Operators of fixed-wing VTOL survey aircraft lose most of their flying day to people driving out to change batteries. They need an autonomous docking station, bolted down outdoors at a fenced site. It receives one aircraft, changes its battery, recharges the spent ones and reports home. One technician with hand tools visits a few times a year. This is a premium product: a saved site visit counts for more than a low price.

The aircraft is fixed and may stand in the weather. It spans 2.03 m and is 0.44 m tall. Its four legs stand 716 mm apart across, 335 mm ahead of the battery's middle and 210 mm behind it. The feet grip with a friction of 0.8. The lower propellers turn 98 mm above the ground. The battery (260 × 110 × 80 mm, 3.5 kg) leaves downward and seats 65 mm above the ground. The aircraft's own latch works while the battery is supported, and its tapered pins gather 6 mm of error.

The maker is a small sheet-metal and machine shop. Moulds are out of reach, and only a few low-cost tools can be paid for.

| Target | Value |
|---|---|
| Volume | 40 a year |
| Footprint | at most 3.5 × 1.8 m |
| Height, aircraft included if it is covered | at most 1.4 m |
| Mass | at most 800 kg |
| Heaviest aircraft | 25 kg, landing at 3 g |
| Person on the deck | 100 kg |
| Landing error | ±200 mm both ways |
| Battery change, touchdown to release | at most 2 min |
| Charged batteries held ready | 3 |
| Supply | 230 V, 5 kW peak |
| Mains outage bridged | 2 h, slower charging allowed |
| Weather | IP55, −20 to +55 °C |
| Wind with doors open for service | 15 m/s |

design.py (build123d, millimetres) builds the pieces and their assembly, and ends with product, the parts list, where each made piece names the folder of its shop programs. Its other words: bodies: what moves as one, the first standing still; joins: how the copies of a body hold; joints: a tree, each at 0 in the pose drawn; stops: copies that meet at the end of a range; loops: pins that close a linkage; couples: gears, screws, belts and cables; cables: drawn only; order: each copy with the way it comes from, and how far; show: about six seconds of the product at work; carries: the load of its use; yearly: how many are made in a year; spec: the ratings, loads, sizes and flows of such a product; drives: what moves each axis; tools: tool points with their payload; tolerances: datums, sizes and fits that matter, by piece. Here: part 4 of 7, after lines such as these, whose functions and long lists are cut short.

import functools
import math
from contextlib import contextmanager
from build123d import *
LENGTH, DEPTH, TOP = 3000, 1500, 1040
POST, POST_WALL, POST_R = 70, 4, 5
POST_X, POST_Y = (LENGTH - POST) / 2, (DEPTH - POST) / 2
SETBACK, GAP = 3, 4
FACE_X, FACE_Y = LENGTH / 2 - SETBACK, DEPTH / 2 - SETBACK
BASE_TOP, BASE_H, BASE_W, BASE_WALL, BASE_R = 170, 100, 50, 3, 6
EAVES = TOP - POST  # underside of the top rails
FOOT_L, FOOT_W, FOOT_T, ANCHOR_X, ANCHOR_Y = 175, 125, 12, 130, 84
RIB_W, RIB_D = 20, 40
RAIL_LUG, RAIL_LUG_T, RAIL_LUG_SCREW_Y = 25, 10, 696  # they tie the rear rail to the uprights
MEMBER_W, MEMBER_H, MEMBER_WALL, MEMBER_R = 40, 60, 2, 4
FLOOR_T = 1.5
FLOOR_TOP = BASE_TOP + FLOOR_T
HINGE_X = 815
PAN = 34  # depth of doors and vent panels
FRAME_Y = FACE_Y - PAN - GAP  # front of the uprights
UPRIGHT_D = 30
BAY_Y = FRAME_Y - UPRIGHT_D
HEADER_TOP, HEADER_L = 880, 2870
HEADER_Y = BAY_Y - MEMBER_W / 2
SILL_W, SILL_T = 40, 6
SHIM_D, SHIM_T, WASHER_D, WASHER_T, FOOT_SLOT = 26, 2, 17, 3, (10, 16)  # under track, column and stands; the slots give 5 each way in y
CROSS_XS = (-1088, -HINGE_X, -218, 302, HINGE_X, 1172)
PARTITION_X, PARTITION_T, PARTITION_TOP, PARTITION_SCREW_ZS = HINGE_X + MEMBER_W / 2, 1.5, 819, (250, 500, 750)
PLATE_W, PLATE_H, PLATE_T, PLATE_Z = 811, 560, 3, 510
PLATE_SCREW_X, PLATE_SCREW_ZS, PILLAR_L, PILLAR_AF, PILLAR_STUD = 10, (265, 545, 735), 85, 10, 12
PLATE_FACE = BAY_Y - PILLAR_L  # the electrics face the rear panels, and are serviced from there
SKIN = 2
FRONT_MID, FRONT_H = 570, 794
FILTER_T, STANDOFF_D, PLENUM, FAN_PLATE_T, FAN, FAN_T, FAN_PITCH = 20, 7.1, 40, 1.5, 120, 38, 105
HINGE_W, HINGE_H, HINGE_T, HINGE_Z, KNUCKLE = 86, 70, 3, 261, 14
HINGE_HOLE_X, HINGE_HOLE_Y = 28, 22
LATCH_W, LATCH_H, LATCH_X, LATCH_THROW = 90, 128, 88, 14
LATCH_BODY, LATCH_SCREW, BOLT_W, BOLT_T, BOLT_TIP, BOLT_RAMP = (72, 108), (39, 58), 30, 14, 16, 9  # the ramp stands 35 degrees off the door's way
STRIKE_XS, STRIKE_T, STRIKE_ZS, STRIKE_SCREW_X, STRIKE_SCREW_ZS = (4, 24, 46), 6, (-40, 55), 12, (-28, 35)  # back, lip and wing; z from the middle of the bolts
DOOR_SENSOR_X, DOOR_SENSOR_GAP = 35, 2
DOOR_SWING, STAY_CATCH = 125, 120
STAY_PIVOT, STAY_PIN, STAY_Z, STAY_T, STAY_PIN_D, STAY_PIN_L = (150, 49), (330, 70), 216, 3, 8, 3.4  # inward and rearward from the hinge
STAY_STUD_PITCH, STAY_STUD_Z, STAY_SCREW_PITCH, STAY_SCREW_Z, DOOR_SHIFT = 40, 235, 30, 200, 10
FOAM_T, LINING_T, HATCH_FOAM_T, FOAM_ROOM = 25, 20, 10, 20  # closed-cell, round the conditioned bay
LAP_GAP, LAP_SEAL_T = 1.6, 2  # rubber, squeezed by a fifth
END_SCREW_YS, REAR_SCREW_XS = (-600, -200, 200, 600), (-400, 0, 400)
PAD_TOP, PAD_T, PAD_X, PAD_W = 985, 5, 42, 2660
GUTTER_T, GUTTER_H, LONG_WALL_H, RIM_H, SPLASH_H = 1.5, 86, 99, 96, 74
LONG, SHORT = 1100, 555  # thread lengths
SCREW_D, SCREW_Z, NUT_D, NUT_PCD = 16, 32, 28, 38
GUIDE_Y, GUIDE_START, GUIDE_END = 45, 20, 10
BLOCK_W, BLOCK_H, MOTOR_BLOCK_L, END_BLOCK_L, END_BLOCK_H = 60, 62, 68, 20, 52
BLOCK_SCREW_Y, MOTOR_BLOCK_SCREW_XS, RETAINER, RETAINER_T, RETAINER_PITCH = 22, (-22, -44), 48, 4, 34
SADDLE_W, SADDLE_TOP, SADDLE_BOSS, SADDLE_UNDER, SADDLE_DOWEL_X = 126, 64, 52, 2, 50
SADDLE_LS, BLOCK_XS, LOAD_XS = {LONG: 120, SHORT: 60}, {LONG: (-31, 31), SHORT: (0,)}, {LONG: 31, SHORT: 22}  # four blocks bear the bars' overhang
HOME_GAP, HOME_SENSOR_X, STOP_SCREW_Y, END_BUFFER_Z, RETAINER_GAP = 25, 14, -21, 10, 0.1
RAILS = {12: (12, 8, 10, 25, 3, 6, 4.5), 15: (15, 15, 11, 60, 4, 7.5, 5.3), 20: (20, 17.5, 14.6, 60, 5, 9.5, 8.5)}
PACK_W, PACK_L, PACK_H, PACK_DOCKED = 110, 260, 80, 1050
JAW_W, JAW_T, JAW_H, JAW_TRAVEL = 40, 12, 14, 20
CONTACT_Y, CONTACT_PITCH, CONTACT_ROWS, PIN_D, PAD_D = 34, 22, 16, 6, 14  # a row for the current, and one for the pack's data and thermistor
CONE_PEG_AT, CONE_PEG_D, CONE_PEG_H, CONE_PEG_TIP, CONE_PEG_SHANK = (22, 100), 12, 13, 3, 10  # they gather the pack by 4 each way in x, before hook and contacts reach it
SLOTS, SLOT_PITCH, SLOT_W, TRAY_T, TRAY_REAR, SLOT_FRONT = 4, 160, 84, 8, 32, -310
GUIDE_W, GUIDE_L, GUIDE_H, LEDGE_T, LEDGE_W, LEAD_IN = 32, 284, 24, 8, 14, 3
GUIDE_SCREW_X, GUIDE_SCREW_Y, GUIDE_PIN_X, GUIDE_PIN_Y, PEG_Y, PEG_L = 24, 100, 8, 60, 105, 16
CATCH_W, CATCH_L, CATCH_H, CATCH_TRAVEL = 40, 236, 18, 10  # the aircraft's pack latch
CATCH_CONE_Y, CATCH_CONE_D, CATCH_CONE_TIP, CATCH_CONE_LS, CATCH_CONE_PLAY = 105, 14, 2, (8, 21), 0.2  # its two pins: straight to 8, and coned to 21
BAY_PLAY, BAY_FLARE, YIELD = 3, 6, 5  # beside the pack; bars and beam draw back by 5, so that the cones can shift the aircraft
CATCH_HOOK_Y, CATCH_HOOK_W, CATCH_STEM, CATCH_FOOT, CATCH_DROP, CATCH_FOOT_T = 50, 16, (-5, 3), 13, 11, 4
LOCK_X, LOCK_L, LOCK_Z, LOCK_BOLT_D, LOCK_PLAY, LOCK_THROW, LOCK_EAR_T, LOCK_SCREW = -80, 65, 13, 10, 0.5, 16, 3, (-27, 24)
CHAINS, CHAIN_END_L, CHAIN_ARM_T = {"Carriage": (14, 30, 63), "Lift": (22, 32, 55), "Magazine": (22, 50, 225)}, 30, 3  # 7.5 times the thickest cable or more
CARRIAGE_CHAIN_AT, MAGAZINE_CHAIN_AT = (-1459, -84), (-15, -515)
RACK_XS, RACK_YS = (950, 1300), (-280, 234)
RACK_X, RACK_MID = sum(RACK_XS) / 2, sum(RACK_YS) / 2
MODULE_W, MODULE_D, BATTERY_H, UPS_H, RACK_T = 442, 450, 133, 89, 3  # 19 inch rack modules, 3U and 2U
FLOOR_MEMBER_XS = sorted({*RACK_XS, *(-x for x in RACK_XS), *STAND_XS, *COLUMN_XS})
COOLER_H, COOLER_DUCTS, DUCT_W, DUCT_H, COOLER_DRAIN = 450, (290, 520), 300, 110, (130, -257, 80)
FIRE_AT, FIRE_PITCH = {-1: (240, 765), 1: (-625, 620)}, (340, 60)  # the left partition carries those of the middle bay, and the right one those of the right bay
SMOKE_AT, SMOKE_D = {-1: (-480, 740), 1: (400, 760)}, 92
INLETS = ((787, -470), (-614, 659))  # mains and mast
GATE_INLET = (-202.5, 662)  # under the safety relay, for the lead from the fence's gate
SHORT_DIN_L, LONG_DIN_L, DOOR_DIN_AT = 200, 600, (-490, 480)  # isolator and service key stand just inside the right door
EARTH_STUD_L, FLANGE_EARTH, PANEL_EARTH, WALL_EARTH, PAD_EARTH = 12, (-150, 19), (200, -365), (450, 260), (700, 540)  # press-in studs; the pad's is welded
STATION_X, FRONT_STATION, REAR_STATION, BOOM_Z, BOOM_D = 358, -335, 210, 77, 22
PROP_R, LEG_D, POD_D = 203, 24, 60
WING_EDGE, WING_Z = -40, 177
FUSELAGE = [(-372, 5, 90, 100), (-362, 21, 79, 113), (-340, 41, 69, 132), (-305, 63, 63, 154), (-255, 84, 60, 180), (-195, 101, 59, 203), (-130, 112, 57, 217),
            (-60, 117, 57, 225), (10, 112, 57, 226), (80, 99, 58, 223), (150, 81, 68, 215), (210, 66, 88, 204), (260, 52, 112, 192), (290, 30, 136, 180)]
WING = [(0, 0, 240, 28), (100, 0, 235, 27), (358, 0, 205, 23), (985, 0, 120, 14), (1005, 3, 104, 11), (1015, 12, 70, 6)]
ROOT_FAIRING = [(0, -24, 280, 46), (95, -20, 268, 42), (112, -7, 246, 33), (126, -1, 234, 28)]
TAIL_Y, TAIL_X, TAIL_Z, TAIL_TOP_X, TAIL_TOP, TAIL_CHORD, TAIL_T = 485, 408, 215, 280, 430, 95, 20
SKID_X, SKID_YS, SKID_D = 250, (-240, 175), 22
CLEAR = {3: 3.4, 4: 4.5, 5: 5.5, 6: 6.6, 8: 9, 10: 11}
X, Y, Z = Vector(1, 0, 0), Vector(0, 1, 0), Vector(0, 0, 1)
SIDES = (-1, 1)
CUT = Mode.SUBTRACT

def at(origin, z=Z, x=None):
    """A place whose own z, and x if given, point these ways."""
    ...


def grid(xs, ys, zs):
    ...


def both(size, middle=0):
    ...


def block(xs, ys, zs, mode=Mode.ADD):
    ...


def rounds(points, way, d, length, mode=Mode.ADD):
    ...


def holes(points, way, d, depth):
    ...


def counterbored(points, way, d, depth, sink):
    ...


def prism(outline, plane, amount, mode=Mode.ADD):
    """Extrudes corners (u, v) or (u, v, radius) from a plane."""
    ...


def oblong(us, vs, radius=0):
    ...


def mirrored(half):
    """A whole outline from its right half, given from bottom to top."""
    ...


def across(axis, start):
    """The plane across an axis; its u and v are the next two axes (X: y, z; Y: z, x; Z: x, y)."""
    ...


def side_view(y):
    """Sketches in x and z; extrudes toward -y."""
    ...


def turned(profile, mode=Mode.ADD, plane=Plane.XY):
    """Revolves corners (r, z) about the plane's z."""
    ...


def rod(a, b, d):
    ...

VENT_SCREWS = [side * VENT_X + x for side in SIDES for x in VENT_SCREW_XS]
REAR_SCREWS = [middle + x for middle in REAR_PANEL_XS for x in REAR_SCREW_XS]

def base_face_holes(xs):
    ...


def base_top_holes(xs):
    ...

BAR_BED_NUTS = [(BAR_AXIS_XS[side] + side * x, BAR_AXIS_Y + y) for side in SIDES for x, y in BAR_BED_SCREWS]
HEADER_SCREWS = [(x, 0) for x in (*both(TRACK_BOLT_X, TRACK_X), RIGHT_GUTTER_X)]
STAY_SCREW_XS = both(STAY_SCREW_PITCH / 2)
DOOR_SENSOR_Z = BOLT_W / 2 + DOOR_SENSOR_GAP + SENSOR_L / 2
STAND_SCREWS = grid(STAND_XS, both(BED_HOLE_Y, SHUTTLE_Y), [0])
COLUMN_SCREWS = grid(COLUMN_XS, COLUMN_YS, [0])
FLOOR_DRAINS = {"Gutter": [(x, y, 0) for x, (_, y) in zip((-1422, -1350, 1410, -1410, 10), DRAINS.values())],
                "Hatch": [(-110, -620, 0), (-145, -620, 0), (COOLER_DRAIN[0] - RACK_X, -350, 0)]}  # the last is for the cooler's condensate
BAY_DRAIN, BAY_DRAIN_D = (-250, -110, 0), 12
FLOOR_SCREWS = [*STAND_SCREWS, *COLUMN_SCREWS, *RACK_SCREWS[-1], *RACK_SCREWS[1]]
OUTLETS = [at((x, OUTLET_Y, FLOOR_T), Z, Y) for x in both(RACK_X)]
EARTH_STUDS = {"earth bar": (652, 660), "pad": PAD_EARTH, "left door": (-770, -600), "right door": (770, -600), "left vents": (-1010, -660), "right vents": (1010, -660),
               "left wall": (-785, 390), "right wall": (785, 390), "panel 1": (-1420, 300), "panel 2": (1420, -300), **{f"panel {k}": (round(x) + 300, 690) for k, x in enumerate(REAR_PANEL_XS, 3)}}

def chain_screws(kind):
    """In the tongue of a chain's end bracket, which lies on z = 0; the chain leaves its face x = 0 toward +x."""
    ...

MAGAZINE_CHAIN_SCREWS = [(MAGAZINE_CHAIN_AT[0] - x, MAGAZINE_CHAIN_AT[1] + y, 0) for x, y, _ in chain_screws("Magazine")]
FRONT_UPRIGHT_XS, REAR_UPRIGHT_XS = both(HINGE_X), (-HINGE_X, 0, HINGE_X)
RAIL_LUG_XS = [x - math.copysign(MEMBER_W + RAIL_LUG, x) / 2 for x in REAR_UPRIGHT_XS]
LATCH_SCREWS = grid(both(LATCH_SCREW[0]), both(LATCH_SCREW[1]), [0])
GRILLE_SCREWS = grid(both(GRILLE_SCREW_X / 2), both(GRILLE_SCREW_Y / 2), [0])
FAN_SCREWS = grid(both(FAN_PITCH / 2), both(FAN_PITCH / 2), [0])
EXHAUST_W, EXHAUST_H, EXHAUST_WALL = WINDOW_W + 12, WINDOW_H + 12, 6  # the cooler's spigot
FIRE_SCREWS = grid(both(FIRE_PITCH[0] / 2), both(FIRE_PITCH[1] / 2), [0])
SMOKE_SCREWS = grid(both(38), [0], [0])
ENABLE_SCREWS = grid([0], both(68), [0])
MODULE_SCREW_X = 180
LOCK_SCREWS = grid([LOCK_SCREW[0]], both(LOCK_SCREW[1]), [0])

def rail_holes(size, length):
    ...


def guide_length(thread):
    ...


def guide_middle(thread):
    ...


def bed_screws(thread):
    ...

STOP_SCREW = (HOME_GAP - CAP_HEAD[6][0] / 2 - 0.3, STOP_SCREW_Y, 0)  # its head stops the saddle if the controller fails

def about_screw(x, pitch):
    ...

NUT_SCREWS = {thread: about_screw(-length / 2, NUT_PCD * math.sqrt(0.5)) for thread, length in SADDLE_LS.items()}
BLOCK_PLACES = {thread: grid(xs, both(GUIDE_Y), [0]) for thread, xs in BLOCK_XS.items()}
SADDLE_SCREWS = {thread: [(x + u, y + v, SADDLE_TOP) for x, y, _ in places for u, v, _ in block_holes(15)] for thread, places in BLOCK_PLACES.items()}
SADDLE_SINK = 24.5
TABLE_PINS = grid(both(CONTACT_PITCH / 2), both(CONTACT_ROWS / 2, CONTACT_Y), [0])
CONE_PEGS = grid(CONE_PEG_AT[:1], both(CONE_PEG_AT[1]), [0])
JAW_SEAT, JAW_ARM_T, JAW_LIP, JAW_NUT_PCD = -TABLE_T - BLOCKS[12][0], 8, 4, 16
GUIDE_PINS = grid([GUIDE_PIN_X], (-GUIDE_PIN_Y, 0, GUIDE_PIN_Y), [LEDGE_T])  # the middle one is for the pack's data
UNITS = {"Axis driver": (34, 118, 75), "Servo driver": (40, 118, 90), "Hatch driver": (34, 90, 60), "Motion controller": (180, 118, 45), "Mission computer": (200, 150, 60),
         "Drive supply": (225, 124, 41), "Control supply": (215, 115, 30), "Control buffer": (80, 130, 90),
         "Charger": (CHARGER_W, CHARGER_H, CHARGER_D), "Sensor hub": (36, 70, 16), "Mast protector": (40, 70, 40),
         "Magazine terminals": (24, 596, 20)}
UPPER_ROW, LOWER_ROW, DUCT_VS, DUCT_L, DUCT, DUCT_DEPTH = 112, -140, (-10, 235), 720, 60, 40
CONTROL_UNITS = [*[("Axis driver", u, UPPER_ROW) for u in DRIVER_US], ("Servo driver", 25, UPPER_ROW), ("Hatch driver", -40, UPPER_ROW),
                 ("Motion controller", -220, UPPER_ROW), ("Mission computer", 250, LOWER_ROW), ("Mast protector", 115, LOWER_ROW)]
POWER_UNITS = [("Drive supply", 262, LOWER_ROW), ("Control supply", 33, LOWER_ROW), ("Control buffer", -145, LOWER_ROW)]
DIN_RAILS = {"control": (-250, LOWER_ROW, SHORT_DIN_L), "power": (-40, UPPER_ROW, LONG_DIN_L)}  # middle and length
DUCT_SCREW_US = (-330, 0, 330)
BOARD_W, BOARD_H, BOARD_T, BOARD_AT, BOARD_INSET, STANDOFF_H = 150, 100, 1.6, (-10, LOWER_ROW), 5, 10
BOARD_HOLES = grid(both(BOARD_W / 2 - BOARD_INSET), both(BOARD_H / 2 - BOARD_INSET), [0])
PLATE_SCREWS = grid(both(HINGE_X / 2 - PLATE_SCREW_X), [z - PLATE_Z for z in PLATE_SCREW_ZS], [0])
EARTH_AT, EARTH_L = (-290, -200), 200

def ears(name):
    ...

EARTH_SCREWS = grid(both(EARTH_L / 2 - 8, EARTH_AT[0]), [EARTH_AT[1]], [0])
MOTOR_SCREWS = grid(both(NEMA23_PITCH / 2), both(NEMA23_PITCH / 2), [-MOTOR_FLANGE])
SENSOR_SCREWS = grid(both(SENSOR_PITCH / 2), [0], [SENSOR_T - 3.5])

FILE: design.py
def make_hatch_lock():
    with BuildPart() as lock:  # its bolt comes out of the face x = 0
        block((-LOCK_L, 0), both(15), (0, 2 * LOCK_Z))
        block((-LOCK_L, 0), both(34), (0, LOCK_EAR_T))
        holes([(0, 0, LOCK_Z)], -X, LOCK_BOLT_D + 0.1, 36 + LOCK_THROW)
        holes(LOCK_SCREWS, Z, CLEAR[5], LOCK_EAR_T)
    return lock.part


def make_hatch_lock_bolt():
    r = LOCK_BOLT_D / 2
    with BuildPart() as bolt:
        turned([(0, -36), (r, -36), (r, LOCK_THROW - 5), (r - 1.5, LOCK_THROW), (0, LOCK_THROW)], plane=Plane(origin=(0, 0, LOCK_Z), x_dir=Y, z_dir=X))
    return bolt.part


def hinge_leaf(side):
    prism(oblong(sorted((side * (KNUCKLE / 2 + 0.5), side * HINGE_W / 2)), both(HINGE_H / 2), 3), Plane.XY.offset(-HINGE_T), HINGE_T)
    holes(grid([side * HINGE_HOLE_X], both(HINGE_HOLE_Y), [0]), -Z, CLEAR[6], HINGE_T)
    for ys in ([both(HINGE_H / 6 - 0.2)] if side < 0 else [(-HINGE_H / 2, -HINGE_H / 6), (HINGE_H / 6, HINGE_H / 2)]):
        rounds([(0, ys[0], -KNUCKLE / 2)], Y, KNUCKLE, ys[1] - ys[0])
        block((0, side * KNUCKLE), ys, (-HINGE_T, 0))


def make_frame_leaf():
    with BuildPart() as leaf:
        hinge_leaf(1)
        rounds([(0, -HINGE_H / 2, -KNUCKLE / 2)], Y, 6, HINGE_H)
    return leaf.part


def make_door_leaf():
    with BuildPart() as leaf:
        hinge_leaf(-1)
        holes([(0, -HINGE_H / 2, -KNUCKLE / 2)], Y, 6.1, HINGE_H)
    return leaf.part


BOLT_Z, STEM = PAN + GAP + SILL_T + STRIKE_T + 0.2, (-25, -10)
BOLT_SCREWS = grid([sum(STEM) / 2], both(8), [BOLT_Z])


def make_latch_body():
    with BuildPart() as body:
        prism(oblong(both(LATCH_W / 2), both(LATCH_H / 2), 8), Plane.XY.offset(-6), 6)
        chamfer(body.edges().group_by(Axis.Z)[0], 2)
        prism(oblong(both(LATCH_BODY[0] / 2), both(LATCH_BODY[1] / 2), 6), Plane.XY, BOLT_Z - 0.2)
        block(both(31), both(49), (-6, 30), CUT)
        block((STEM[0] - 0.1, STEM[1] + LATCH_THROW + 0.1), both(BOLT_W / 2 + 0.2), (30, BOLT_Z), CUT)  # the stem's slot ends the throw
        rounds([(22, 0, 30)], -Z, 14, 2)  # key cylinder, deep in the recess
        block(both(1, 22), both(4), (28, 34), CUT)
        holes(LATCH_SCREWS, -Z, 4, 4.8)
    return body.part


def make_latch_slide():
    with BuildPart() as slide:
        block((-30.5, 0), both(46), (-2, 29.8))
        chamfer(slide.edges().group_by(Axis.Z)[0], 2)
        block(STEM, both(BOLT_W / 2), (29, BOLT_Z))
        holes(BOLT_SCREWS, -Z, 4, 10)
    return slide.part


def make_latch_bolt():
    tip = BOLT_TIP - LATCH_X
    with BuildPart() as bolt:
        prism([(tip, BOLT_Z), (STEM[1], BOLT_Z), (STEM[1], BOLT_Z + BOLT_T), (tip + BOLT_RAMP, BOLT_Z + BOLT_T), (tip, BOLT_Z + 1)], side_view(BOLT_W / 2), BOLT_W)
        holes(BOLT_SCREWS, Z, CLEAR[4], BOLT_T)
    return bolt.part


def stay_span(swing):
    """From the pivot on the door to the pin on the sill, inward and rearward."""
    return Vector(STAY_PIN) - Vector(STAY_PIVOT).rotate(Axis.Z, -swing)


STAY_DOOR_Y, STAY_SILL_Y = KNUCKLE / 2 + SKIN - STAY_PIVOT[1], FACE_Y + KNUCKLE / 2 - FRAME_Y + SILL_T - STAY_PIN[1]
STAY_STUDS = grid(both(STAY_STUD_PITCH / 2), [STAY_DOOR_Y], [STAY_STUD_Z - STAY_Z])
STAY_SCREWS = grid(STAY_SCREW_XS, [STAY_SILL_Y + STAY_T], [STAY_SCREW_Z - STAY_Z])


def stay_pin(wall, collar):
    block(both(12), (wall, 10), (-collar - STAY_T, -collar))
    turned([(0, -STAY_T), (5.8, -STAY_T), (5.8, 0), (STAY_PIN_D / 2, 0), (STAY_PIN_D / 2, STAY_PIN_L), (0, STAY_PIN_L)])


def make_stay_bracket():
    with BuildPart() as bracket:
        stay_pin(STAY_DOOR_Y, 0)
        rounds([(0, 0, STAY_PIN_L)], Z, 14, 2)
        block(both(38), (STAY_DOOR_Y, STAY_DOOR_Y + STAY_T), (-STAY_T, STAY_STUD_Z - STAY_Z + 10))
        for x, y, z in STAY_STUDS:
            prism(oblong(both(DOOR_SHIFT + 4, x), both(3.5, z), 3), side_view(y + STAY_T), STAY_T, CUT)
    return bracket.part


def make_stay_anchor():
    with BuildPart() as anchor:
        stay_pin(STAY_SILL_Y, 2)
        block(both(24), (STAY_SILL_Y, STAY_SILL_Y + STAY_T), (STAY_SCREW_Z - STAY_Z - 8, -2))
        holes(STAY_SCREWS, -Y, CLEAR[5], STAY_T)
        holes([(0, 0, STAY_PIN_L)], -Z, 4, 7)
    return anchor.part


def make_stay_arm():
    near, far, r = stay_span(0).length - 3, stay_span(DOOR_SWING).length - 0.2, STAY_PIN_D / 2 + 0.2
    with BuildPart() as arm:
        prism(oblong((-10, far + 14), both(10), 8), Plane.XY.offset(0.2), STAY_T)
        block((near, far), both(r), (0, 2 * STAY_T), CUT)
        holes(grid((0, near, far), [0], [0]), Z, 2 * r, 2 * STAY_T)
        holes([(stay_span(STAY_CATCH).length, 0, 0)], Z, 12, 2 * STAY_T)  # here it drops over the pin's collar, and is lifted off by hand
    return arm.part


def make_enabling_switch():
    with BuildPart() as switch:
        prism(oblong(both(32), both(58), 6), Plane.XY, 45)
        block(both(16), both(75), (0, 2))
        holes(ENABLE_SCREWS, Z, CLEAR[4], 2)
        turned([(0, 45), (9, 45), (9, 55), (20, 55), (20, 62), (12, 68), (0, 68)], plane=Plane(origin=(0, 28, 0)))  # stop button
        rounds([(0, -28, 45)], Z, 28, 8)
    return switch.part


def make_fan():
    with BuildPart() as fan:
        prism(oblong(both(FAN / 2), both(FAN / 2), 6), Plane.XY, FAN_T)
        holes([(0, 0, 0)], Z, FAN - 4, FAN_T)
        rounds([(0, 0, 2)], Z, 54, FAN_T - 2)
        with PolarLocations(0, 2, angular_range=180):
            block(both(FAN / 2 - 1), both(2), (FAN_T - 4, FAN_T))
        with Locations((0, 0, 17)):
            with PolarLocations(41, 5):
                Box(30, 34, 1.5, rotation=(40, 0, 0))
        counterbored([(x, y, FAN_T) for x, y, _ in FAN_SCREWS], -Z, 4, FAN_T, 2)
    return fan.part


def make_stop_body():
    with BuildPart() as body:
        turned([(0, -47), (10, -47), (10, -14), (11, -14), (11, 0), (30, 0), (30, 1), (15, 1), (15, 11), (9, 11), (9, 20), (0, 20)])
    return body.part


def make_stop_head():
    with BuildPart() as head:
        rounds([(0, 0, 20)], Z, 40, 19)
        fillet(head.edges().group_by(Axis.Z)[-1], 9)
    return head.part


def make_lamp():
    with BuildPart() as lamp:
        turned([(0, -16), (4, -16), (4, 0), (7, 0), (7, 5), (4, 9), (0, 9)])
    return lamp.part


def make_camera():
    with BuildPart() as camera:
        prism(oblong(both(13), both(15), 3), Plane.XY, 14)
        rounds([(13, 0, 7)], X, 11, 5)  # the lens looks across the pad
        holes(grid([0], both(8), [0]), Z, 3, 6)
    return camera.part


def make_unit(name):
    """A cased unit with two ears, cooling slots and two plug-in terminal strips."""
    width, height, depth = UNITS[name]
    with BuildPart() as unit:
        block(both(width / 2), both(height / 2), (0, depth))
        block(both(min(width / 2, 20)), both(height / 2 + 14), (0, 2))
        holes(ears(name), Z, CLEAR[4], 2)
        with Locations((0, 0, depth)):
            with GridLocations(10, 1, max(int(width // 10) - 2, 1), 1):
                Box(3, height / 2, 4, mode=CUT)
        for v in both(height / 2 - 12):
            block(both(min(width / 2 - 4, 45)), both(6, v), (depth, depth + 10))
    return unit.part


DIN_H, DIN_LIP = 7.5, 17.5  # EN 60715 top-hat rail, 35 x 7.5


def make_din_rail(length):
    with BuildPart() as rail:
        prism(mirrored([(13.5, 0), (13.5, DIN_H - 1), (DIN_LIP, DIN_H - 1), (DIN_LIP, DIN_H), (12.5, DIN_H), (12.5, 1)]), across("X", -length / 2), length)
        holes(grid(both(length / 2 - 12), [0], [0]), Z, CLEAR[4], 1)
    return rail.part


def make_din_unit(width, depth):
    with BuildPart() as unit:
        prism(mirrored([(42, 2), (42, depth - 22), (22, depth - 22), (22, depth)]), across("X", -width / 2), width)
        prism(mirrored([(16, 0), (16, DIN_H - 1), (DIN_LIP, DIN_H - 1), (DIN_LIP, DIN_H)]), across("X", -width / 2), width, CUT)  # clip
        block(both(width / 2 - 4), (-2, 8), (depth, depth + 6))
        holes(grid([(k + 0.5) * 18 - width // 18 * 9 for k in range(int(width // 18))], both(33), [depth - 22]), -Z, 7, 5)
    return unit.part


def make_duct():
    with BuildPart() as duct:
        block(both(DUCT_L / 2), both(DUCT / 2), (0, DUCT_DEPTH))
        block(both(DUCT_L / 2), both(DUCT / 2 - 2), (2, DUCT_DEPTH), CUT)
        with Locations((0, 0, DUCT_DEPTH)):
            with GridLocations(30, 1, DUCT_L // 30, 1):
                Box(12, DUCT, 56, mode=CUT)
        holes(grid(DUCT_SCREW_US, [0], [0]), Z, CLEAR[4], 2)
    return duct.part


def make_earth_bar():
    with BuildPart() as bar:
        block(both(EARTH_L / 2), both(7), (0, 8))
        holes(grid(both(EARTH_L / 2 - 8), [0], [0]), Z, CLEAR[4], 8)
        holes(grid(range(-75, 76, 15), [-7], [4]), Y, 5.3, 14)
    return bar.part


def make_rack_module(height):
    with BuildPart() as module:  # 19 inch front, toward +x
        block(both(MODULE_D / 2), both(MODULE_W / 2), (0, height))
        block((MODULE_D / 2 - 3, MODULE_D / 2), both(241.3), (1, height - 1))
        for y in both(190):
            block((MODULE_D / 2, MODULE_D / 2 + 30), both(5, y), both(32, height / 2))
            block((MODULE_D / 2, MODULE_D / 2 + 22), both(5, y), both(24, height / 2), CUT)
        rounds(grid([MODULE_D / 2], (110, 150), [height / 2]), X, 20, 18)  # battery terminals
        block((MODULE_D / 2, MODULE_D / 2 + 6), (-130, -40), both(22, height / 2))  # breaker and display
        for side in SIDES:
            holes(grid(both(MODULE_SCREW_X), [side * MODULE_W / 2], [height / 2]), Y * -side, 6, 12)
    return module.part


COOLER_FACE, EXHAUST_FACE = RACK_X - PARTITION_X - PARTITION_T, RACK_X - FACE_X - LAP_GAP + GAP


def make_cooler():
    half = (RACK_YS[1] - RACK_YS[0]) / 2
    with BuildPart() as cooler:
        block((-200, 200), both(half - 20), (0, COOLER_H))
        block((-200, 200), both(half + 14), (0, 4))
        for z in COOLER_DUCTS:  # supply and return, gasketed to the partition
            block((200, COOLER_FACE), both(DUCT_W / 2 + 12), both(DUCT_H / 2 + 12, z - FLOOR_TOP))
            block((160, COOLER_FACE), both(DUCT_W / 2), both(DUCT_H / 2, z - FLOOR_TOP), CUT)
        holes([(0, 20 - half, COOLER_H / 2)], Y, 320, 30)  # the condenser's fan draws from behind the front grilles
        rounds([(0, 25 - half, COOLER_H / 2)], Y, 110, 25)
        block((EXHAUST_FACE, -200), both(EXHAUST_W / 2), both(EXHAUST_H / 2, COOLER_H / 2))  # and blows out through the end wall
        block((EXHAUST_FACE, -170), both(EXHAUST_W / 2 - EXHAUST_WALL), both(EXHAUST_H / 2 - EXHAUST_WALL, COOLER_H / 2), CUT)
        rounds([COOLER_DRAIN], Y, 13, 20)  # condensate
        holes(grid([x - RACK_X for x in RACK_XS], both(half), [0]), Z, CLEAR[6], 4)
    return cooler.part


def make_fire_unit():
    with BuildPart() as unit:
        block(both(FIRE_PITCH[0] / 2 + 12), both(FIRE_PITCH[1] / 2 + 10), (0, 3))
        rounds([(-140, 0, 46)], X, 88, 280)
        rounds([(140, 0, 46)], X, 30, 20)  # nozzle
        holes(FIRE_SCREWS, Z, CLEAR[4], 3)
    return unit.part


def make_smoke_sensor():
    with BuildPart() as sensor:
        turned([(0, 0), (SMOKE_D / 2, 0), (SMOKE_D / 2, 3), (30, 3), (30, 24), (20, 34), (0, 34)])
        holes(SMOKE_SCREWS, Z, CLEAR[4], 3)
    return sensor.part


CATCH_PINS, CATCH_CONES = grid(both(CONTACT_PITCH / 2), [0], [PACK_H]), grid([0], both(CATCH_CONE_Y), [0])


def make_pack():
    with BuildPart() as pack:
        prism(oblong(both(PACK_W / 2), both(PACK_L / 2), 8), Plane.XY, PACK_H)
        block(both(JAW_W / 2 + 2), (-PACK_L / 2, -PACK_L / 2 + JAW_LIP + 2), (JAW_H - JAW_LIP - 2, JAW_H + 3), CUT)
        holes([(side * (SLOT_W / 2 + x), y, 0) for side in SIDES for x, y, _ in GUIDE_PINS], Z, 9.6, 1.5)  # charging and data pads, for the magazine
        holes(TABLE_PINS, Z, PAD_D, 1.5)  # and for the lift
        holes(CATCH_PINS, -Z, PAD_D, 1.5)  # pads that feed the aircraft
        holes(lifted(CATCH_CONES, Z * PACK_H), -Z, CATCH_CONE_D + 2 * CATCH_CONE_PLAY, CATCH_CONE_LS[1] + 1)
        for x, y, _ in CONE_PEGS:  # long, so that the jaw can draw the pack along
            prism(oblong(both(CONE_PEG_D / 2 + 0.2, x), both(CONE_PEG_D / 2 + 10, y), CONE_PEG_D / 2), Plane.XY, CONE_PEG_H + 1, CUT)
        for side in SIDES:  # for the magazine's pegs
            block((side * (SLOT_W / 2 + GUIDE_PIN_X - 5), side * PACK_W), both(5, PEG_Y), (0, PEG_L - LEDGE_T + 2), CUT)
        for y in both(CATCH_HOOK_Y):  # for the aircraft's hooks
            wide, floor = both(CATCH_HOOK_W / 2 + 3), PACK_H - CATCH_DROP - 1
            block(wide, (y + CATCH_STEM[0] - 2, y + CATCH_FOOT + 2), (floor, PACK_H), CUT)
            block(wide, (y, y + CATCH_FOOT + CATCH_TRAVEL + 2), (floor, PACK_H - CATCH_DROP + CATCH_FOOT_T + 0.5), CUT)
    return pack.part


# ---------------------------------------------------------------- the aircraft that the station serves

def aerofoil(plane, chord, thickness):
    """From the leading edge along the plane's x."""
    upper = [(chord * u, thickness * v) for u, v in ((0.02, 0.26), (0.1, 0.5), (0.3, 0.65), (0.6, 0.48), (1, 0.04))]
    lower = [(u, -v * 0.54) for u, v in upper]
    curve = Edge.make_spline([plane.from_local_coords(p) for p in (*upper[::-1], (0, 0), *lower)])
    return Wire([curve, Edge.make_line(curve @ 1, curve @ 0)])


@functools.cache
def fuselage(inset=0):
    with BuildPart() as body:
        for y, half, low, high in FUSELAGE:
            with BuildSketch(Plane(origin=(0, y, (low + high) / 2), x_dir=-Z, z_dir=Y)):
                Ellipse((high - low) / 2 - inset, half - inset)
        loft()
    return body.part


def wing_loft(half, inset=0):
    stations = [*[(-x, *rest) for x, *rest in half[:0:-1]], *half]
    return Solid.make_loft([aerofoil(Plane(origin=(x, WING_EDGE + back + inset, WING_Z), x_dir=Y, z_dir=X), chord - 3 * inset, thick - 2.5 * inset)
                            for x, back, chord, thick in stations], ruled=True)


@functools.cache
def wing():
    return wing_loft(WING)


NOSE_SEAM, HATCH_SEAM, BODY_SEAM, WING_SEAMS, AILERON, SEAM_W, SEAM_DEPTH = -318, -130, 130, (130, 358, 440), (440, 900, 0.72), 3, 1.2
BAY_TOP, STRUT_ROOT, STRUT_TIP = PACK_DOCKED + PACK_H - PAD_TOP, (95, 15, 108), (STATION_X, 40, 159)


def chord_at(x):
    (x0, _, c0, _), (x1, _, c1, _) = WING[2:4]
    return c0 + (c1 - c0) * (x - x0) / (x1 - x0)


@functools.cache
def make_airframe():
    inner, outer, share = AILERON
    with BuildPart() as body_seam:
        block(both(200), both(SEAM_W / 2, BODY_SEAM), (0, 300))
        add(fuselage(SEAM_DEPTH), mode=CUT)
    with BuildPart() as wing_seams:
        for side in SIDES:
            for x in WING_SEAMS:
                block(both(SEAM_W / 2, side * x), (-100, 300), (100, 300))
            hinge_line = [(side * x, WING_EDGE + share * chord_at(x)) for x in (inner, outer)]
            prism([*hinge_line, *[(x, y + SEAM_W) for x, y in hinge_line[::-1]]], Plane.XY.offset(100), 200)
            block(both(SEAM_W / 2, side * outer), (hinge_line[1][1], 300), (100, 300))
        add(wing_loft(WING[:4], SEAM_DEPTH), mode=CUT)
    with BuildPart() as frame:
        add(fuselage())
        block(both(200), (-400, NOSE_SEAM), (0, 300), CUT)
        add([canopy_outline(), body_seam.part], mode=CUT)
        add(wing() - wing_seams.part)
        add(wing_loft(ROOT_FAIRING))
        for side in SIDES:  # lugs for the struts
            root, tip = (Vector(side * x, y, z) for x, y, z in (STRUT_ROOT, STRUT_TIP))
            rod(root, root + (tip - root).normalized() * 30, 22)
        side_wall, mouth = PACK_W / 2 + BAY_PLAY, PACK_DOCKED - PAD_TOP + 10  # battery bay, with a flared mouth
        prism(mirrored([(side_wall + BAY_FLARE, 0), (side_wall + BAY_FLARE, mouth), (side_wall, mouth + 20), (side_wall, BAY_TOP)]), side_view(PACK_L / 2 + 30), PACK_L + 95, CUT)
        block(both(CATCH_W / 2), both(CATCH_L / 2), (BAY_TOP, BAY_TOP + CATCH_H), CUT)
    return frame.part


def make_pack_latch():
    """The aircraft's own, on the roof of its bay. Its self-locking servo opens and shuts it while the lift bears the pack, so that no force is needed to seat or draw one.."""
    with BuildPart() as case:
        block(both(CATCH_W / 2), both(CATCH_L / 2), (0, CATCH_H))
        block(both(CATCH_HOOK_W / 2 + 0.1), (CATCH_STEM[0] - CATCH_HOOK_Y - 0.1, CATCH_STEM[1] + CATCH_HOOK_Y + CATCH_TRAVEL + 0.1), (3.9, 10.1), CUT)
        for y in both(CATCH_HOOK_Y):
            block(both(CATCH_HOOK_W / 2 + 0.1), (y + CATCH_STEM[0] - 0.1, y + CATCH_STEM[1] + CATCH_TRAVEL + 0.1), (0, 4), CUT)
        rounds([(x, y, 0) for x, y, _ in CATCH_PINS], -Z, 8, 1.5)  # contacts, which its last millimetre of stroke presses down
        for point in CATCH_CONES:  # they gather 6 each way before the hooks go in, and in flight they bear the pack along and across, so that it cannot slide off the hooks
            turned([(0, 0), (CATCH_CONE_D / 2, 0), (CATCH_CONE_D / 2, CATCH_CONE_LS[0]), (CATCH_CONE_TIP / 2, CATCH_CONE_LS[1]), (0, CATCH_CONE_LS[1])], plane=Plane(origin=point, z_dir=-Z))
    return case.part


def make_pack_latch_hooks():
    with BuildPart() as hooks:
        block(both(CATCH_HOOK_W / 2), (CATCH_STEM[0] - CATCH_HOOK_Y, CATCH_STEM[1] + CATCH_HOOK_Y), (4, 10))
        for y in both(CATCH_HOOK_Y):
            block(both(CATCH_HOOK_W / 2), (y + CATCH_STEM[0], y + CATCH_STEM[1]), (-CATCH_DROP, 4))
            block(both(CATCH_HOOK_W / 2), (y, y + CATCH_FOOT), (-CATCH_DROP, CATCH_FOOT_T - CATCH_DROP))
        chamfer(hooks.edges().group_by(Axis.Z)[0], 1.5)
    return hooks.part


@functools.cache
def canopy_outline():
    with BuildPart() as outline:
        prism([(NOSE_SEAM, 128), (-200, 152), (HATCH_SEAM + 30, 168), (HATCH_SEAM, 260), (NOSE_SEAM, 260)], across("X", -200), 400)
    return outline.part


def make_canopy():
    with BuildPart() as seam:  # of the oval lid
        with BuildSketch(Plane(origin=(0, -238, 100))) as ring:
            Ellipse(44, 70)
            Ellipse(44 - SEAM_W, 70 - SEAM_W, mode=CUT)
        extrude(ring.sketch, 200)
        add(fuselage(SEAM_DEPTH), mode=CUT)
    with BuildPart() as canopy:
        add(fuselage())
        add(canopy_outline(), mode=Mode.INTERSECT)
        add(seam.part, mode=CUT)
    return canopy.part


def make_nose_cone():
    with BuildPart() as cone:
        add(fuselage())
        block(both(200), (-400, NOSE_SEAM), (0, 300), Mode.INTERSECT)
    return cone.part


@functools.cache
def make_tail():
    lean = Vector(TAIL_TOP_X - TAIL_X, 0, TAIL_TOP - TAIL_Z).normalized()
    mitre = (lean - X).normalized()
    sections = []
    for side in SIDES:
        flip = lambda v: Vector(v.X * side, v.Y, v.Z)
        pair = [(Vector(TAIL_X, TAIL_Y, TAIL_Z), lean, 1), (Vector(TAIL_TOP_X, TAIL_Y, TAIL_TOP), mitre, 1.15)]
        sections += [Wire.make_ellipse(TAIL_CHORD / 2, TAIL_T / 2 * thick, Plane(origin=flip(p), x_dir=Y, z_dir=flip(way) * -side)) for p, way, thick in pair[::-side]]
    with BuildPart() as tail:
        add(Solid.make_loft(sections, ruled=True))
        for x in both(TAIL_X):
            turned([(0, -70), (9, -64), (15, -48), (16, 0), (14, 52), (0, 66)], plane=Plane(origin=(x, TAIL_Y, TAIL_Z), x_dir=X, z_dir=Y))
    return tail.part


UPPER_BOOM_Z, LOWER_PROP_Z, PROP_T = 172, 98, 8
STATIONS = [(FRONT_STATION, 138), (REAR_STATION, 238)]  # y, and the height of the upper propeller
ROTORS = [(side * STATION_X, y, z, turn) for side, turns in zip(SIDES, ((-8, 12, 30, 25), (8, -14, -20, 12)))
          for (y, z), turn in zip((STATIONS[0], (FRONT_STATION, LOWER_PROP_Z), STATIONS[1], (REAR_STATION, LOWER_PROP_Z)), turns)]


def make_front_motor_station():
    top = STATIONS[0][1]
    return motor_station([(22, 44), (34, 52), (39, 62), (39, 90)], [(30, 108), (30, top - 6)], top)


def make_rear_motor_station():
    top = STATIONS[1][1]
    return motor_station([(20, 26), (POD_D / 2, 32), (POD_D / 2, 90)], [(20, 108), (20, 150), (38, 154), (38, 196), (31, 200), (31, top - 6)], top)


def motor_station(lower, upper, top):
    """A leg and two motors on one axis."""
    with BuildPart() as station:
        turned([(0, 0), (7, 0), (LEG_D / 2, 8), (LEG_D / 2, lower[0][1]), *lower, (26, LOWER_PROP_Z - 1), (6, LOWER_PROP_Z - 1), (6, 107), (upper[0][0] - 3, 107), *upper,
                (24, top - 1), (6, top - 1), (6, top + 9), (10, top + 9), (10, top + 14), (5, top + 20), (0, top + 20)])
        for (r, high), tall in ((lower[-1], 22), (upper[-1], 18)):  # cooling flutes
            with Locations((0, 0, high - 3 - tall / 2)):
                with PolarLocations(r, 8, 22.5):
                    Box(4, 6, tall, mode=CUT)
    return station.part


def make_lower_boom():
    with BuildPart() as boom:
        rod((0, FRONT_STATION, BOOM_Z), (0, REAR_STATION, BOOM_Z), BOOM_D)
        add([Pos(Y=FRONT_STATION) * make_front_motor_station(), Pos(Y=REAR_STATION) * make_rear_motor_station()], mode=CUT)
    return boom.part


def make_upper_boom():
    with BuildPart() as boom:  # from under the wing to the rear station
        rod((0, 0, UPPER_BOOM_Z - 14), (0, REAR_STATION, UPPER_BOOM_Z - 4), BOOM_D)
        add(Pos(Y=REAR_STATION) * make_rear_motor_station(), mode=CUT)
        for z in both(0.3):  # room for the bond
            add(Pos(-STATION_X, 0.3, z) * wing(), mode=CUT)
    return boom.part


def tail_boom(side):
    knee = (side * TAIL_X, TAIL_Y - 12, UPPER_BOOM_Z - 12)
    with BuildPart() as boom:
        rod((side * STATION_X, REAR_STATION, UPPER_BOOM_Z + 4), knee, 16)
        with Locations(knee):
            Sphere(10)
        rod(knee, (*knee[:2], TAIL_Z - 8), 11)
        add([Pos(side * STATION_X, REAR_STATION) * make_rear_motor_station(), make_tail()], mode=CUT)
    return boom.part


def make_left_tail_boom():
    return tail_boom(-1)


def make_right_tail_boom():
    return tail_boom(1)


def wing_strut(side):
    with BuildPart() as strut:
        rod(*[(side * x, y, z) for x, y, z in (STRUT_ROOT, STRUT_TIP)], 13)
        add([make_airframe(), Pos(side * STATION_X) * make_upper_boom()], mode=CUT)
    return strut.part


def make_left_strut():
    return wing_strut(-1)


def make_right_strut():
    return wing_strut(1)


def make_skid_frame():
    z = SKID_D / 2 + 2
    with BuildPart() as frame:
        rod((5 - SKID_X, SKID_YS[0], z), (SKID_X - 5, SKID_YS[0], z), SKID_D)
        rod((-125, SKID_YS[1], z), (125, SKID_YS[1], z), SKID_D)
        for side in SIDES:
            rod((side * (SKID_X - 24), SKID_YS[0], z), (side * SKID_X, SKID_YS[0], z), 2 * z)  # rubber ends
            rod((side * (SKID_X - 40), SKID_YS[0], z), (side * 80, -170, 116), 15)
            rod((side * (SKID_X - 75), SKID_YS[0], z), (side * 80, SKID_YS[1], z), 15)
            rod((side * 110, SKID_YS[1], z), (side * 55, 172, 135), 13)
        add(make_airframe(), mode=CUT)
    return frame.part

def make_antenna():
    with BuildPart() as antenna:
        prism([(170, 180), (262, 180), (262, 214, 4), (214, 218)], across("X", -8), 16)
        add(fuselage(), mode=CUT)
    return antenna.part


def make_propeller():
    blade = ((11, 14, 5, 10), (45, 30, 4, 14), (90, 36, 3.5, 13), (150, 27, 2.5, 10), (PROP_R, 10, 1.5, 8))  # radius, chord, thickness, pitch angle
    with BuildPart() as propeller:
        rounds([(0, 0, 0)], Z, 30, PROP_T)
        for side in SIDES:
            add(Solid.make_loft([Wire.make_ellipse(chord / 2, thick / 2, Plane(origin=(side * r, 0, PROP_T / 2), z_dir=X * side,
                                                                                 x_dir=(0, side * math.cos(math.radians(a)), math.sin(math.radians(a))))) for r, chord, thick, a in blade]))
        holes([(0, 0, 0)], Z, 12.1, PROP_T)
    return propeller.part


# ---------------------------------------------------------------- where each copy goes, in the order of assembly

PLACES, BODIES, JOINS, SCREWS, STEPS = {}, {"frame": []}, [], {}, [[]]
JOINTS, COUPLES, DRIVES, STOPS, LOOPS = [], [], [], [], []
HERE, DECK, STUDS = Location(), Pos(Z=HEADER_TOP), {}
# Screws on the axes, the hatch and the box are set with threadlocker, and those through gutters, covers and panels with sealant; neither is listed as a join


def xyz(vector):
    return [round(v, 4) + 0 for v in vector]


def turned_by(place, way):
    return (place * Location(way)).position - place.position


def copies(name, places, body="frame"):
    first = len(PLACES.setdefault(name, []))
    PLACES[name] += [place if isinstance(place, Location) else Location(place) for place in places]
    names = [f"{name}-{k + 1}" for k in range(first, len(PLACES[name]))]
    BODIES.setdefault(body, []).extend(names)
    return names


def step(names, way, travel):
    STEPS[-1].append({"put": names, "path": [xyz(move) for move in way]} if isinstance(way, list) else {"put": names, "from": xyz(way), "travel": travel})


def put(name, places, way, travel=100, body="frame"):
    """Copies that come to their places from one side."""
    names = copies(name, places, body)
    step(names, way, travel)
    return names


def put_unit(parts, place, way, travel=100):
    """The parts of one bought unit, as (piece, body)."""
    names = [copies(name, [place], body)[0] for name, body in parts]
    step(names, way, travel)
    return names


@contextmanager
def aside(name, way, travel=100):
    """What is built on the bench and then brought in as one."""
    STEPS.append([])
    yield
    steps = STEPS.pop()
    STEPS[0].append({"group": name, "steps": steps})
    step([f"@{name}"], way, travel)


def fasten(kind, d, length, place, points, way, body="frame", colour="", path=None):
    """Screws at points of a piece, driven along way; path leads out from those that stand in a hollow."""
    name = f"{colour}{kind.lower() if colour else kind} screw M{d}x{length}"
    SCREWS[name] = (kind, d, length)
    return put(name, [place * at(point, -way) for point in points], path or turned_by(place, -way), length + 5, body)


def join(how, names, others):
    JOINS.extend([name, other, how] for name in names for other in others)


def pair(how, names, others):
    JOINS.extend([name, other, how] for name, other in zip(names, others))


def lifted(points, by):
    return [Vector(point) + by for point in points]


def earth_studs(sheet, t, place, points, way, body="frame", path=None):
    """Gives the first one's tip."""
    join("press", put("Earth stud", [place * at(point, way) for point in points], turned_by(place, -way), 20, body), sheet)
    nuts(5, place, lifted(points, way * t), way, body, path)
    return (place * Pos(Vector(points[0]) + way * EARTH_STUD_L)).position


def clinch_nuts(d, sheet, place, points, way, body="frame"):
    join("press", put(f"Clinch nut M{d}", [place * at(point, way) for point in points], turned_by(place, way), 20, body), sheet)


def rivet_nuts(d, wall, place, points, way):
    """way points out of the wall."""
    join("crimp", put(f"Rivet nut M{d}", [place * at(point, way) for point in points], turned_by(place, way), 20), [wall])


def nuts(d, place, points, way, body="frame", path=None):
    put(f"Flange nut M{d}", [place * at(point, way) for point in points], path or turned_by(place, way), 20, body)


def grommets(place, points, t, sheet, name="Grommet"):
    join("snap", put(name, [place * Location(Vector(point) + Z * (t / 2 - 1)) for point in points], turned_by(place, Z), 20), sheet)


def hinge(name, on, point, axis, moves=None, **words):
    JOINTS.append({"name": name, "type": "hinge", "on": on, "moves": moves or name, "at": xyz(point), "axis": xyz(axis), **words})


def slide(name, on, point, axis, span, **words):
    JOINTS.append({"name": name, "type": "slide", "on": on, "moves": name, "at": xyz(point), "axis": xyz(axis), "range": list(span), **words})


def bearing(number, place, way, turning, fixed):
    return put_unit([(f"Bearing {number} inner ring", turning), (f"Bearing {number} outer ring", fixed)], place, way, 40)


def sensor(name, place, body="frame", length=12):
    put(name, [place], turned_by(place, Z), 30, body)
    fasten("Cap", 3, length, place, SENSOR_SCREWS, -Z, body)


def small_glands(places):
    """Each takes one cable; a place's z points the way of its cap."""
    for place in places:
        put("Small gland", [place], turned_by(place, Z), 15)
        put("Small gland nut", [place * Pos(Z=-GUTTER_T - 4)], turned_by(place, -Z), 15)


def chain_end(kind, place, length, body="frame"):
    put(f"{kind} chain end", [place], turned_by(place, Z), 30, body)
    fasten("Button", 4, length, place, lifted(chain_screws(kind), Z * CHAIN_ARM_T), -Z, body)


# 1. The welded frame
CORNERS = [at((sx * POST_X, sy * POST_Y, 0), Z, way) for sx, sy, way in ((-1, -1, X), (1, -1, Y), (1, 1, -X), (-1, 1, -Y))]
CORNER_XYS = [(corner.position.X, corner.position.Y) for corner in CORNERS]
feet = put("Foot", [(x, y, 0) for x, y in CORNER_XYS], Z)
legs = put("Leg", [corner * Pos(Z=FOOT_T) for corner in CORNERS], Z)
ribs = put("Leg rib", [(x - math.copysign(POST + RIB_W, x) / 2, y + math.copysign(8, y), FOOT_T) for x, y in CORNER_XYS], Z)
for parts, others in ((legs, feet), (ribs, feet), (ribs, legs)):
    pair("weld", parts, others)
RAIL_Z, BASE_Y, BASE_X = BASE_TOP - BASE_H / 2, FACE_Y - BASE_W / 2, FACE_X - BASE_W / 2
front_base = put("Front base rail", [(0, -BASE_Y, RAIL_Z)], Z, 150)
rear_base = put("Rear base rail", [at((0, BASE_Y, RAIL_Z), Z, -X)], Z, 150)
end_bases = put("End base rail", [at((side * BASE_X, 0, RAIL_Z), Z, Y * side) for side in SIDES], Z, 150)
join("weld", front_base, legs[:2])
join("weld", rear_base, legs[2:])
join("weld", end_bases[:1], legs[::3])
join("weld", end_bases[1:], legs[1:3])
floor_members = put("Floor member", grid(FLOOR_MEMBER_XS, [0], [BASE_TOP - MEMBER_H / 2]), Z)
join("weld", floor_members, front_base + rear_base)
floor = put("Floor", [(0, 0, BASE_TOP)], Z)
join("weld", floor, front_base + rear_base + end_bases + floor_members)  # stitch welds
UPRIGHT_Y = FRAME_Y - UPRIGHT_D / 2
front_uprights = put("Upright", [at((x, -UPRIGHT_Y, FLOOR_TOP), Z, -X) for x in FRONT_UPRIGHT_XS], Z)
rear_uprights = put("Upright", grid(REAR_UPRIGHT_XS, [UPRIGHT_Y], [FLOOR_TOP]), Z)
join("weld", front_uprights + rear_uprights, floor)
pair("weld", put("Rail lug", grid(RAIL_LUG_XS, [RAIL_LUG_SCREW_Y], [EAVES]), Z), rear_uprights)
STRIKE = Location((0, -FRAME_Y, FRONT_MID))
sills = put("Door sill", [(0, -FRAME_Y, FLOOR_TOP + SILL_W / 2)], -Y) + put("Door lintel", [(0, -UPRIGHT_Y, EAVES - MEMBER_W / 2)], -Y)
mullion = put("Mullion", [STRIKE], -Y)
mullion_rib = put("Mullion rib", [STRIKE], Y)
join("weld", sills, front_uprights + mullion + mullion_rib)
join("weld", sills[:1], floor)
join("weld", mullion_rib, mullion)  # stitch welds, clear of the strikes
MEMBER_Z = HEADER_TOP - MEMBER_H / 2
headers = put("Front header", [(0, -HEADER_Y, MEMBER_Z)], Z, 200) + put("Rear header", [(0, HEADER_Y, MEMBER_Z)], Z, 200)
join("weld", headers[:1], front_uprights + mullion_rib)
join("weld", headers[1:], rear_uprights)
cross_members = put("Cross member", grid(CROSS_XS, [0], [MEMBER_Z]), Z, 200)
join("weld", cross_members, headers)
rivet_nuts(5, front_base[0], PLACES["Front base rail"][0], base_top_holes(VENT_SCREWS), Z)
for base, place, xs in zip(rear_base + end_bases, PLACES["Rear base rail"] + PLACES["End base rail"], (REAR_SCREWS, END_SCREW_YS, END_SCREW_YS)):
    rivet_nuts(5, base, place, base_face_holes(xs), -Y)
for tube_copy, x in zip(floor_members, FLOOR_MEMBER_XS):
    rivet_nuts(6, tube_copy, Pos(Z=BASE_TOP), [point for point in FLOOR_SCREWS if point[0] == x], Z)
for tube_copy, x in zip(cross_members, CROSS_XS):
    if abs(x) != HINGE_X:
        rivet_nuts(6, tube_copy, DECK, [(u, v, 0) for u, v in BAR_BED_NUTS if u == x], Z)
for tube_copy, y in zip(headers, both(HEADER_Y)):
    rivet_nuts(6, tube_copy, Pos(0, y, HEADER_TOP), [(*point, 0) for point in HEADER_SCREWS], Z)
for tube_copy, place in zip(front_uprights + rear_uprights, PLACES["Upright"]):
    x, y, _ = place.position
    if x:
        rivet_nuts(5, tube_copy, HERE, grid([math.copysign(PARTITION_X, x)], [y], PARTITION_SCREW_ZS), X * x / HINGE_X)
    if y > 0:
        rivet_nuts(5, tube_copy, HERE, grid([u for u in both(PLATE_SCREW_X, x) if abs(u) < HINGE_X], [BAY_Y], PLATE_SCREW_ZS), -Y)
for outlet in (Pos(Z=BASE_TOP) * place for place in OUTLETS):
    rivet_nuts(5, floor[0], outlet, GRILLE_SCREWS, Z)
    put("Filter mat", [outlet], Z, 40)
    put("Spacer sleeve", [outlet * Pos(point) for point in GRILLE_SCREWS], Z, 40)
    put("Grille", [outlet * Pos(Z=FILTER_T)], Z, 30)
    fasten("Button", 5, 35, outlet, lifted(GRILLE_SCREWS, Z * (FILTER_T + SKIN)), -Z)
grommets(Pos(Z=BASE_TOP), FLOOR_DRAINS["Gutter"], FLOOR_T, floor, "Hose grommet")
grommets(Pos(Z=BASE_TOP), FLOOR_DRAINS["Hatch"], FLOOR_T, floor)
join("snap", put("Drain plug", [Pos(Z=FLOOR_TOP) * Pos(BAY_DRAIN)], Z, 20), floor)
clinch_nuts(4, floor, Pos(Z=BASE_TOP), MAGAZINE_CHAIN_SCREWS, -Z)
chain_end("Magazine", at((*MAGAZINE_CHAIN_AT, FLOOR_TOP), Z, -X), 8)
earth_studs(floor, FLOOR_T, HERE, [(*stud, BASE_TOP) for stud in EARTH_STUDS.values()], Z, path=[Z * 100, Y * DEPTH])
put("Cable gland", [(*inlet, FLOOR_TOP) for inlet in INLETS], Z, 30)
put("Gland nut", [(*inlet, BASE_TOP - 6) for inlet in INLETS], -Z, 30)
small_glands([Location((*GATE_INLET, FLOOR_TOP))])  # the floor is as thick as the gutters
join("glue", put("Floor insulation", [(0, 0, BASE_TOP - MEMBER_H - LINING_T)], [-Z * 50, -Y * DEPTH]), floor_members[1:-1])
STAY_ENDS = {side: [Location((side * (HINGE_X - inward), rearward - FACE_Y - KNUCKLE / 2, STAY_Z)) for inward, rearward in (STAY_PIVOT, STAY_PIN)] for side in SIDES}
anchors = dict(zip(SIDES, put("Stay anchor", [pin for _, pin in STAY_ENDS.values()], Y, 30)))
for _, pin in STAY_ENDS.values():
    fasten("Button", 5, 8, pin, STAY_SCREWS, -Y)
put("Strike", [STRIKE * at((0, SILL_T + STRIKE_T / 2, 0), Z, X * side) for side in SIDES], Y, 30)
for side in SIDES:
    fasten("Button", 5, 12, STRIKE, grid([side * STRIKE_SCREW_X], [SILL_T + STRIKE_T], STRIKE_SCREW_ZS), -Y, path=[Y * 40, X * side * 200, -Y * 200])
for x in both(DOOR_SENSOR_X):
    sensor("Door sensor", STRIKE * at((x, SILL_T + STRIKE_T, DOOR_SENSOR_Z), Y, Z))

# 2. The mounting plates
PLATES = {name: at((side * HINGE_X / 2, PLATE_FACE - PLATE_T, PLATE_Z), Y, -X) for side, name in zip(SIDES, ("control", "power"))}
DIN_UNITS = {  # width, depth, and places along the rail
    "Main isolator": (81, 76, "door", [-20]), "Main breaker": (36, 76, "power", [-265]), "Surge arrester": (36, 76, "power", [-215]), "Transfer switch": (72, 76, "power", [-115]),
    "Residual current device": (54, 76, "power", [-49]), "Circuit breaker": (18, 76, "power", [-5, 15, 35, 55, -165]), "Contactor": (45, 86, "power", [95, 145, 195, 245]),
    "Safety relay": (45, 100, "control", [45]), "Terminal group": (72, 76, "control", [-30]), "Service key switch": (18, 76, "door", [35])}


def mount_unit(name, place, way, body="frame", length=6):
    put(name, [place], way, body=body)
    fasten("Button", 4, length, place, lifted(ears(name), Z * 2), -Z, body)


def din_rail(name, place, length, way):
    rail = put("Short DIN rail" if length == SHORT_DIN_L else "Long DIN rail", [place], way)
    fasten("Button", 4, 6, place, grid(both(length / 2 - 12), [0], [1]), -Z)
    for unit, (_, _, where, us) in DIN_UNITS.items():
        if where == name:
            join("snap", put(unit, [place * Pos(u, 0) for u in us], way), rail)


for side, name, units in zip(SIDES, PLATES, (CONTROL_UNITS, POWER_UNITS)):
    deck = PLATES[name] * Pos(Z=PLATE_T)
    put("Pillar", [deck * Pos(point) for point in PLATE_SCREWS], -Y, 30)
    with aside(f"{name} plate", [-Y * 150, X * side * 1600]):
        plate = put(f"{name.capitalize()} plate", [PLATES[name]], Y)
        for unit, u, v in units:
            mount_unit(unit, deck * Pos(u, v), Y)
        put("Cable duct", [deck * Pos(0, v) for v in DUCT_VS], Y)
        fasten("Button", 4, 6, deck, grid(DUCT_SCREW_US, DUCT_VS, [2]), -Z)
        din_rail(name, deck * Pos(*DIN_RAILS[name][:2]), DIN_RAILS[name][2], Y)
        if name == "power":
            put("Earth bar", [deck * Pos(*EARTH_AT)], Y)
            fasten("Button", 4, 12, deck, lifted(EARTH_SCREWS, Z * 8), -Z)
        else:
            BOARD = PLATES[name] * Pos(*BOARD_AT, STANDOFF_H)
            join("press", put("Standoff", [BOARD * Pos(u, v, -STANDOFF_H) for u, v, _ in BOARD_HOLES], -Y, 20), plate)
            put("Interlock board", [BOARD], Y)
            fasten("Button", 3, 8, BOARD, lifted(BOARD_HOLES, Z * BOARD_T), -Z)
    nuts(5, PLATES[name], PLATE_SCREWS, -Z)


# 3. Lift and shuttle
def screw_axis(name, frame, thread, lead, position, sense, span, motor, drive, way, travel, **words):
    """Builds one axis on the bench, with its joints; gives the place of its saddle's top."""
    size, spin = "Long" if thread == LONG else "Short", f"{name} screw"
    ahead, up, centre = turned_by(frame, X), turned_by(frame, Z), frame * at((0, 0, SCREW_Z), X, Y)
    carrier, rail_length, way_on = frame * Pos(position), guide_length(thread), thread - position + SADDLE_LS[thread]
    with aside(f"{name} axis", way, travel):
        put(f"{size} bed", [frame], up)
        for y in both(GUIDE_Y):
            rail = frame * Pos(guide_middle(thread), y)
            put(f"{size if sense > 0 else 'Bar'} guide rail", [rail], up, 40)
            fasten("Cap", 4, 16, rail, grid(rail_holes(15, rail_length), [0], [RAILS[15][1] - RAILS[15][6]]), -Z)
        put("Guide block" if sense > 0 else "Bar guide block", [carrier * Pos(point) for point in BLOCK_PLACES[thread]], ahead, way_on, name)
        fasten("Cap", 6, 10, frame, [STOP_SCREW], -Z)
        put("Motor block", [frame], up)
        fasten("Cap", 6, 16, frame, lifted(bed_screws(thread)[:4], Z * 6.5), Z)
        rings = [bearing(6001, centre * Pos(Z=z), ahead, spin, "frame") for z in (-16, -8)]
        put("Retainer", [centre], ahead, 20)
        fasten("Button", 4, 12, frame, about_screw(RETAINER_T, RETAINER_PITCH), -X)
        if sense > 0:
            sensor("Home sensor", frame * at((HOME_SENSOR_X, 0, 0), Z, Y))
        with aside(f"{name} spindle", ahead, thread):
            screw = copies(f"{name.split()[-1].capitalize()} ball screw", [centre], spin)
            nut = copies(f"{name.split()[-1].capitalize()} ball nut", [centre * Pos(Z=position - SADDLE_LS[thread] / 2)], name)
            step(screw + nut, up, 100)
            put(f"{size} saddle", [carrier], ahead, way_on, name)
            fasten("Cap", 5, 20, carrier, lifted(NUT_SCREWS[thread], -X * 10), X, name)
        fasten("Cap", 4, 16, carrier, lifted(SADDLE_SCREWS[thread], -Z * SADDLE_SINK), -Z, name)
        put("Lock nut", [centre * Pos(Z=-16) * Rot(180, 0, 0)], -ahead, 60, spin)
        coupling = put("Coupling", [centre * Pos(Z=-30) * Rot(180, 0, 0)], -ahead, 60, spin)
        with aside(f"{name} end block", ahead, 40):
            put("End block", [frame * Pos(thread)], up)
            put("Buffer", [frame * at((thread, 0, END_BUFFER_Z), -X)], -ahead, 20)
            rings.append(bearing(6000, centre * Pos(Z=thread), -ahead, spin, "frame"))
            if sense < 0:  # it sees the arm's edge come over it, 11 before the bar is parked
                sensor("Bar sensor", frame * at((thread + END_BLOCK_L / 2, 0, END_BLOCK_H), Z, Y))
        join("press", [inner for inner, _ in rings], screw)
        fasten("Cap", 6, 16, frame, lifted(bed_screws(thread)[4:], Z * 6.5), Z)
        flange_place = centre * Pos(Z=-MOTOR_BLOCK_L) * Rot(Z=180 * (name == "left bar"))  # both bars' sockets face the rear
        parts = put_unit([(motor, "frame"), (f"{motor} shaft", spin)], flange_place, -ahead, 40)
        join("clamp", coupling, screw + parts[1:])
        fasten("Cap", 5, 16, flange_place, MOTOR_SCREWS, Z)
    slide(name, "frame", (carrier * Pos(Z=SCREW_Z)).position, ahead * sense, span, **words)
    hinge(spin, "frame", centre.position, ahead)
    COUPLES.append({"follows": spin, "drive": name, "ratio": -sense * 360 / lead, "between": screw + nut, "unit": True})
    DRIVES.append({"joint": name, "by": parts, **drive})
    return carrier * Pos(Z=SADDLE_TOP)


def bed_down(frame, points, length=20, path=None):
    fasten("Cap", 6, length, frame, [(x, y, -6.5) for x, y in points], -Z, path=path)


def bolt_foot(points, top):
    put("Thick washer", lifted(points, Z * top), Z, 20)
    fasten("Cap", 6, 30, Pos(Z=top + WASHER_T), points, -Z)


put("Shim", lifted(COLUMN_SCREWS + STAND_SCREWS, Z * FLOOR_TOP), Z, 20)
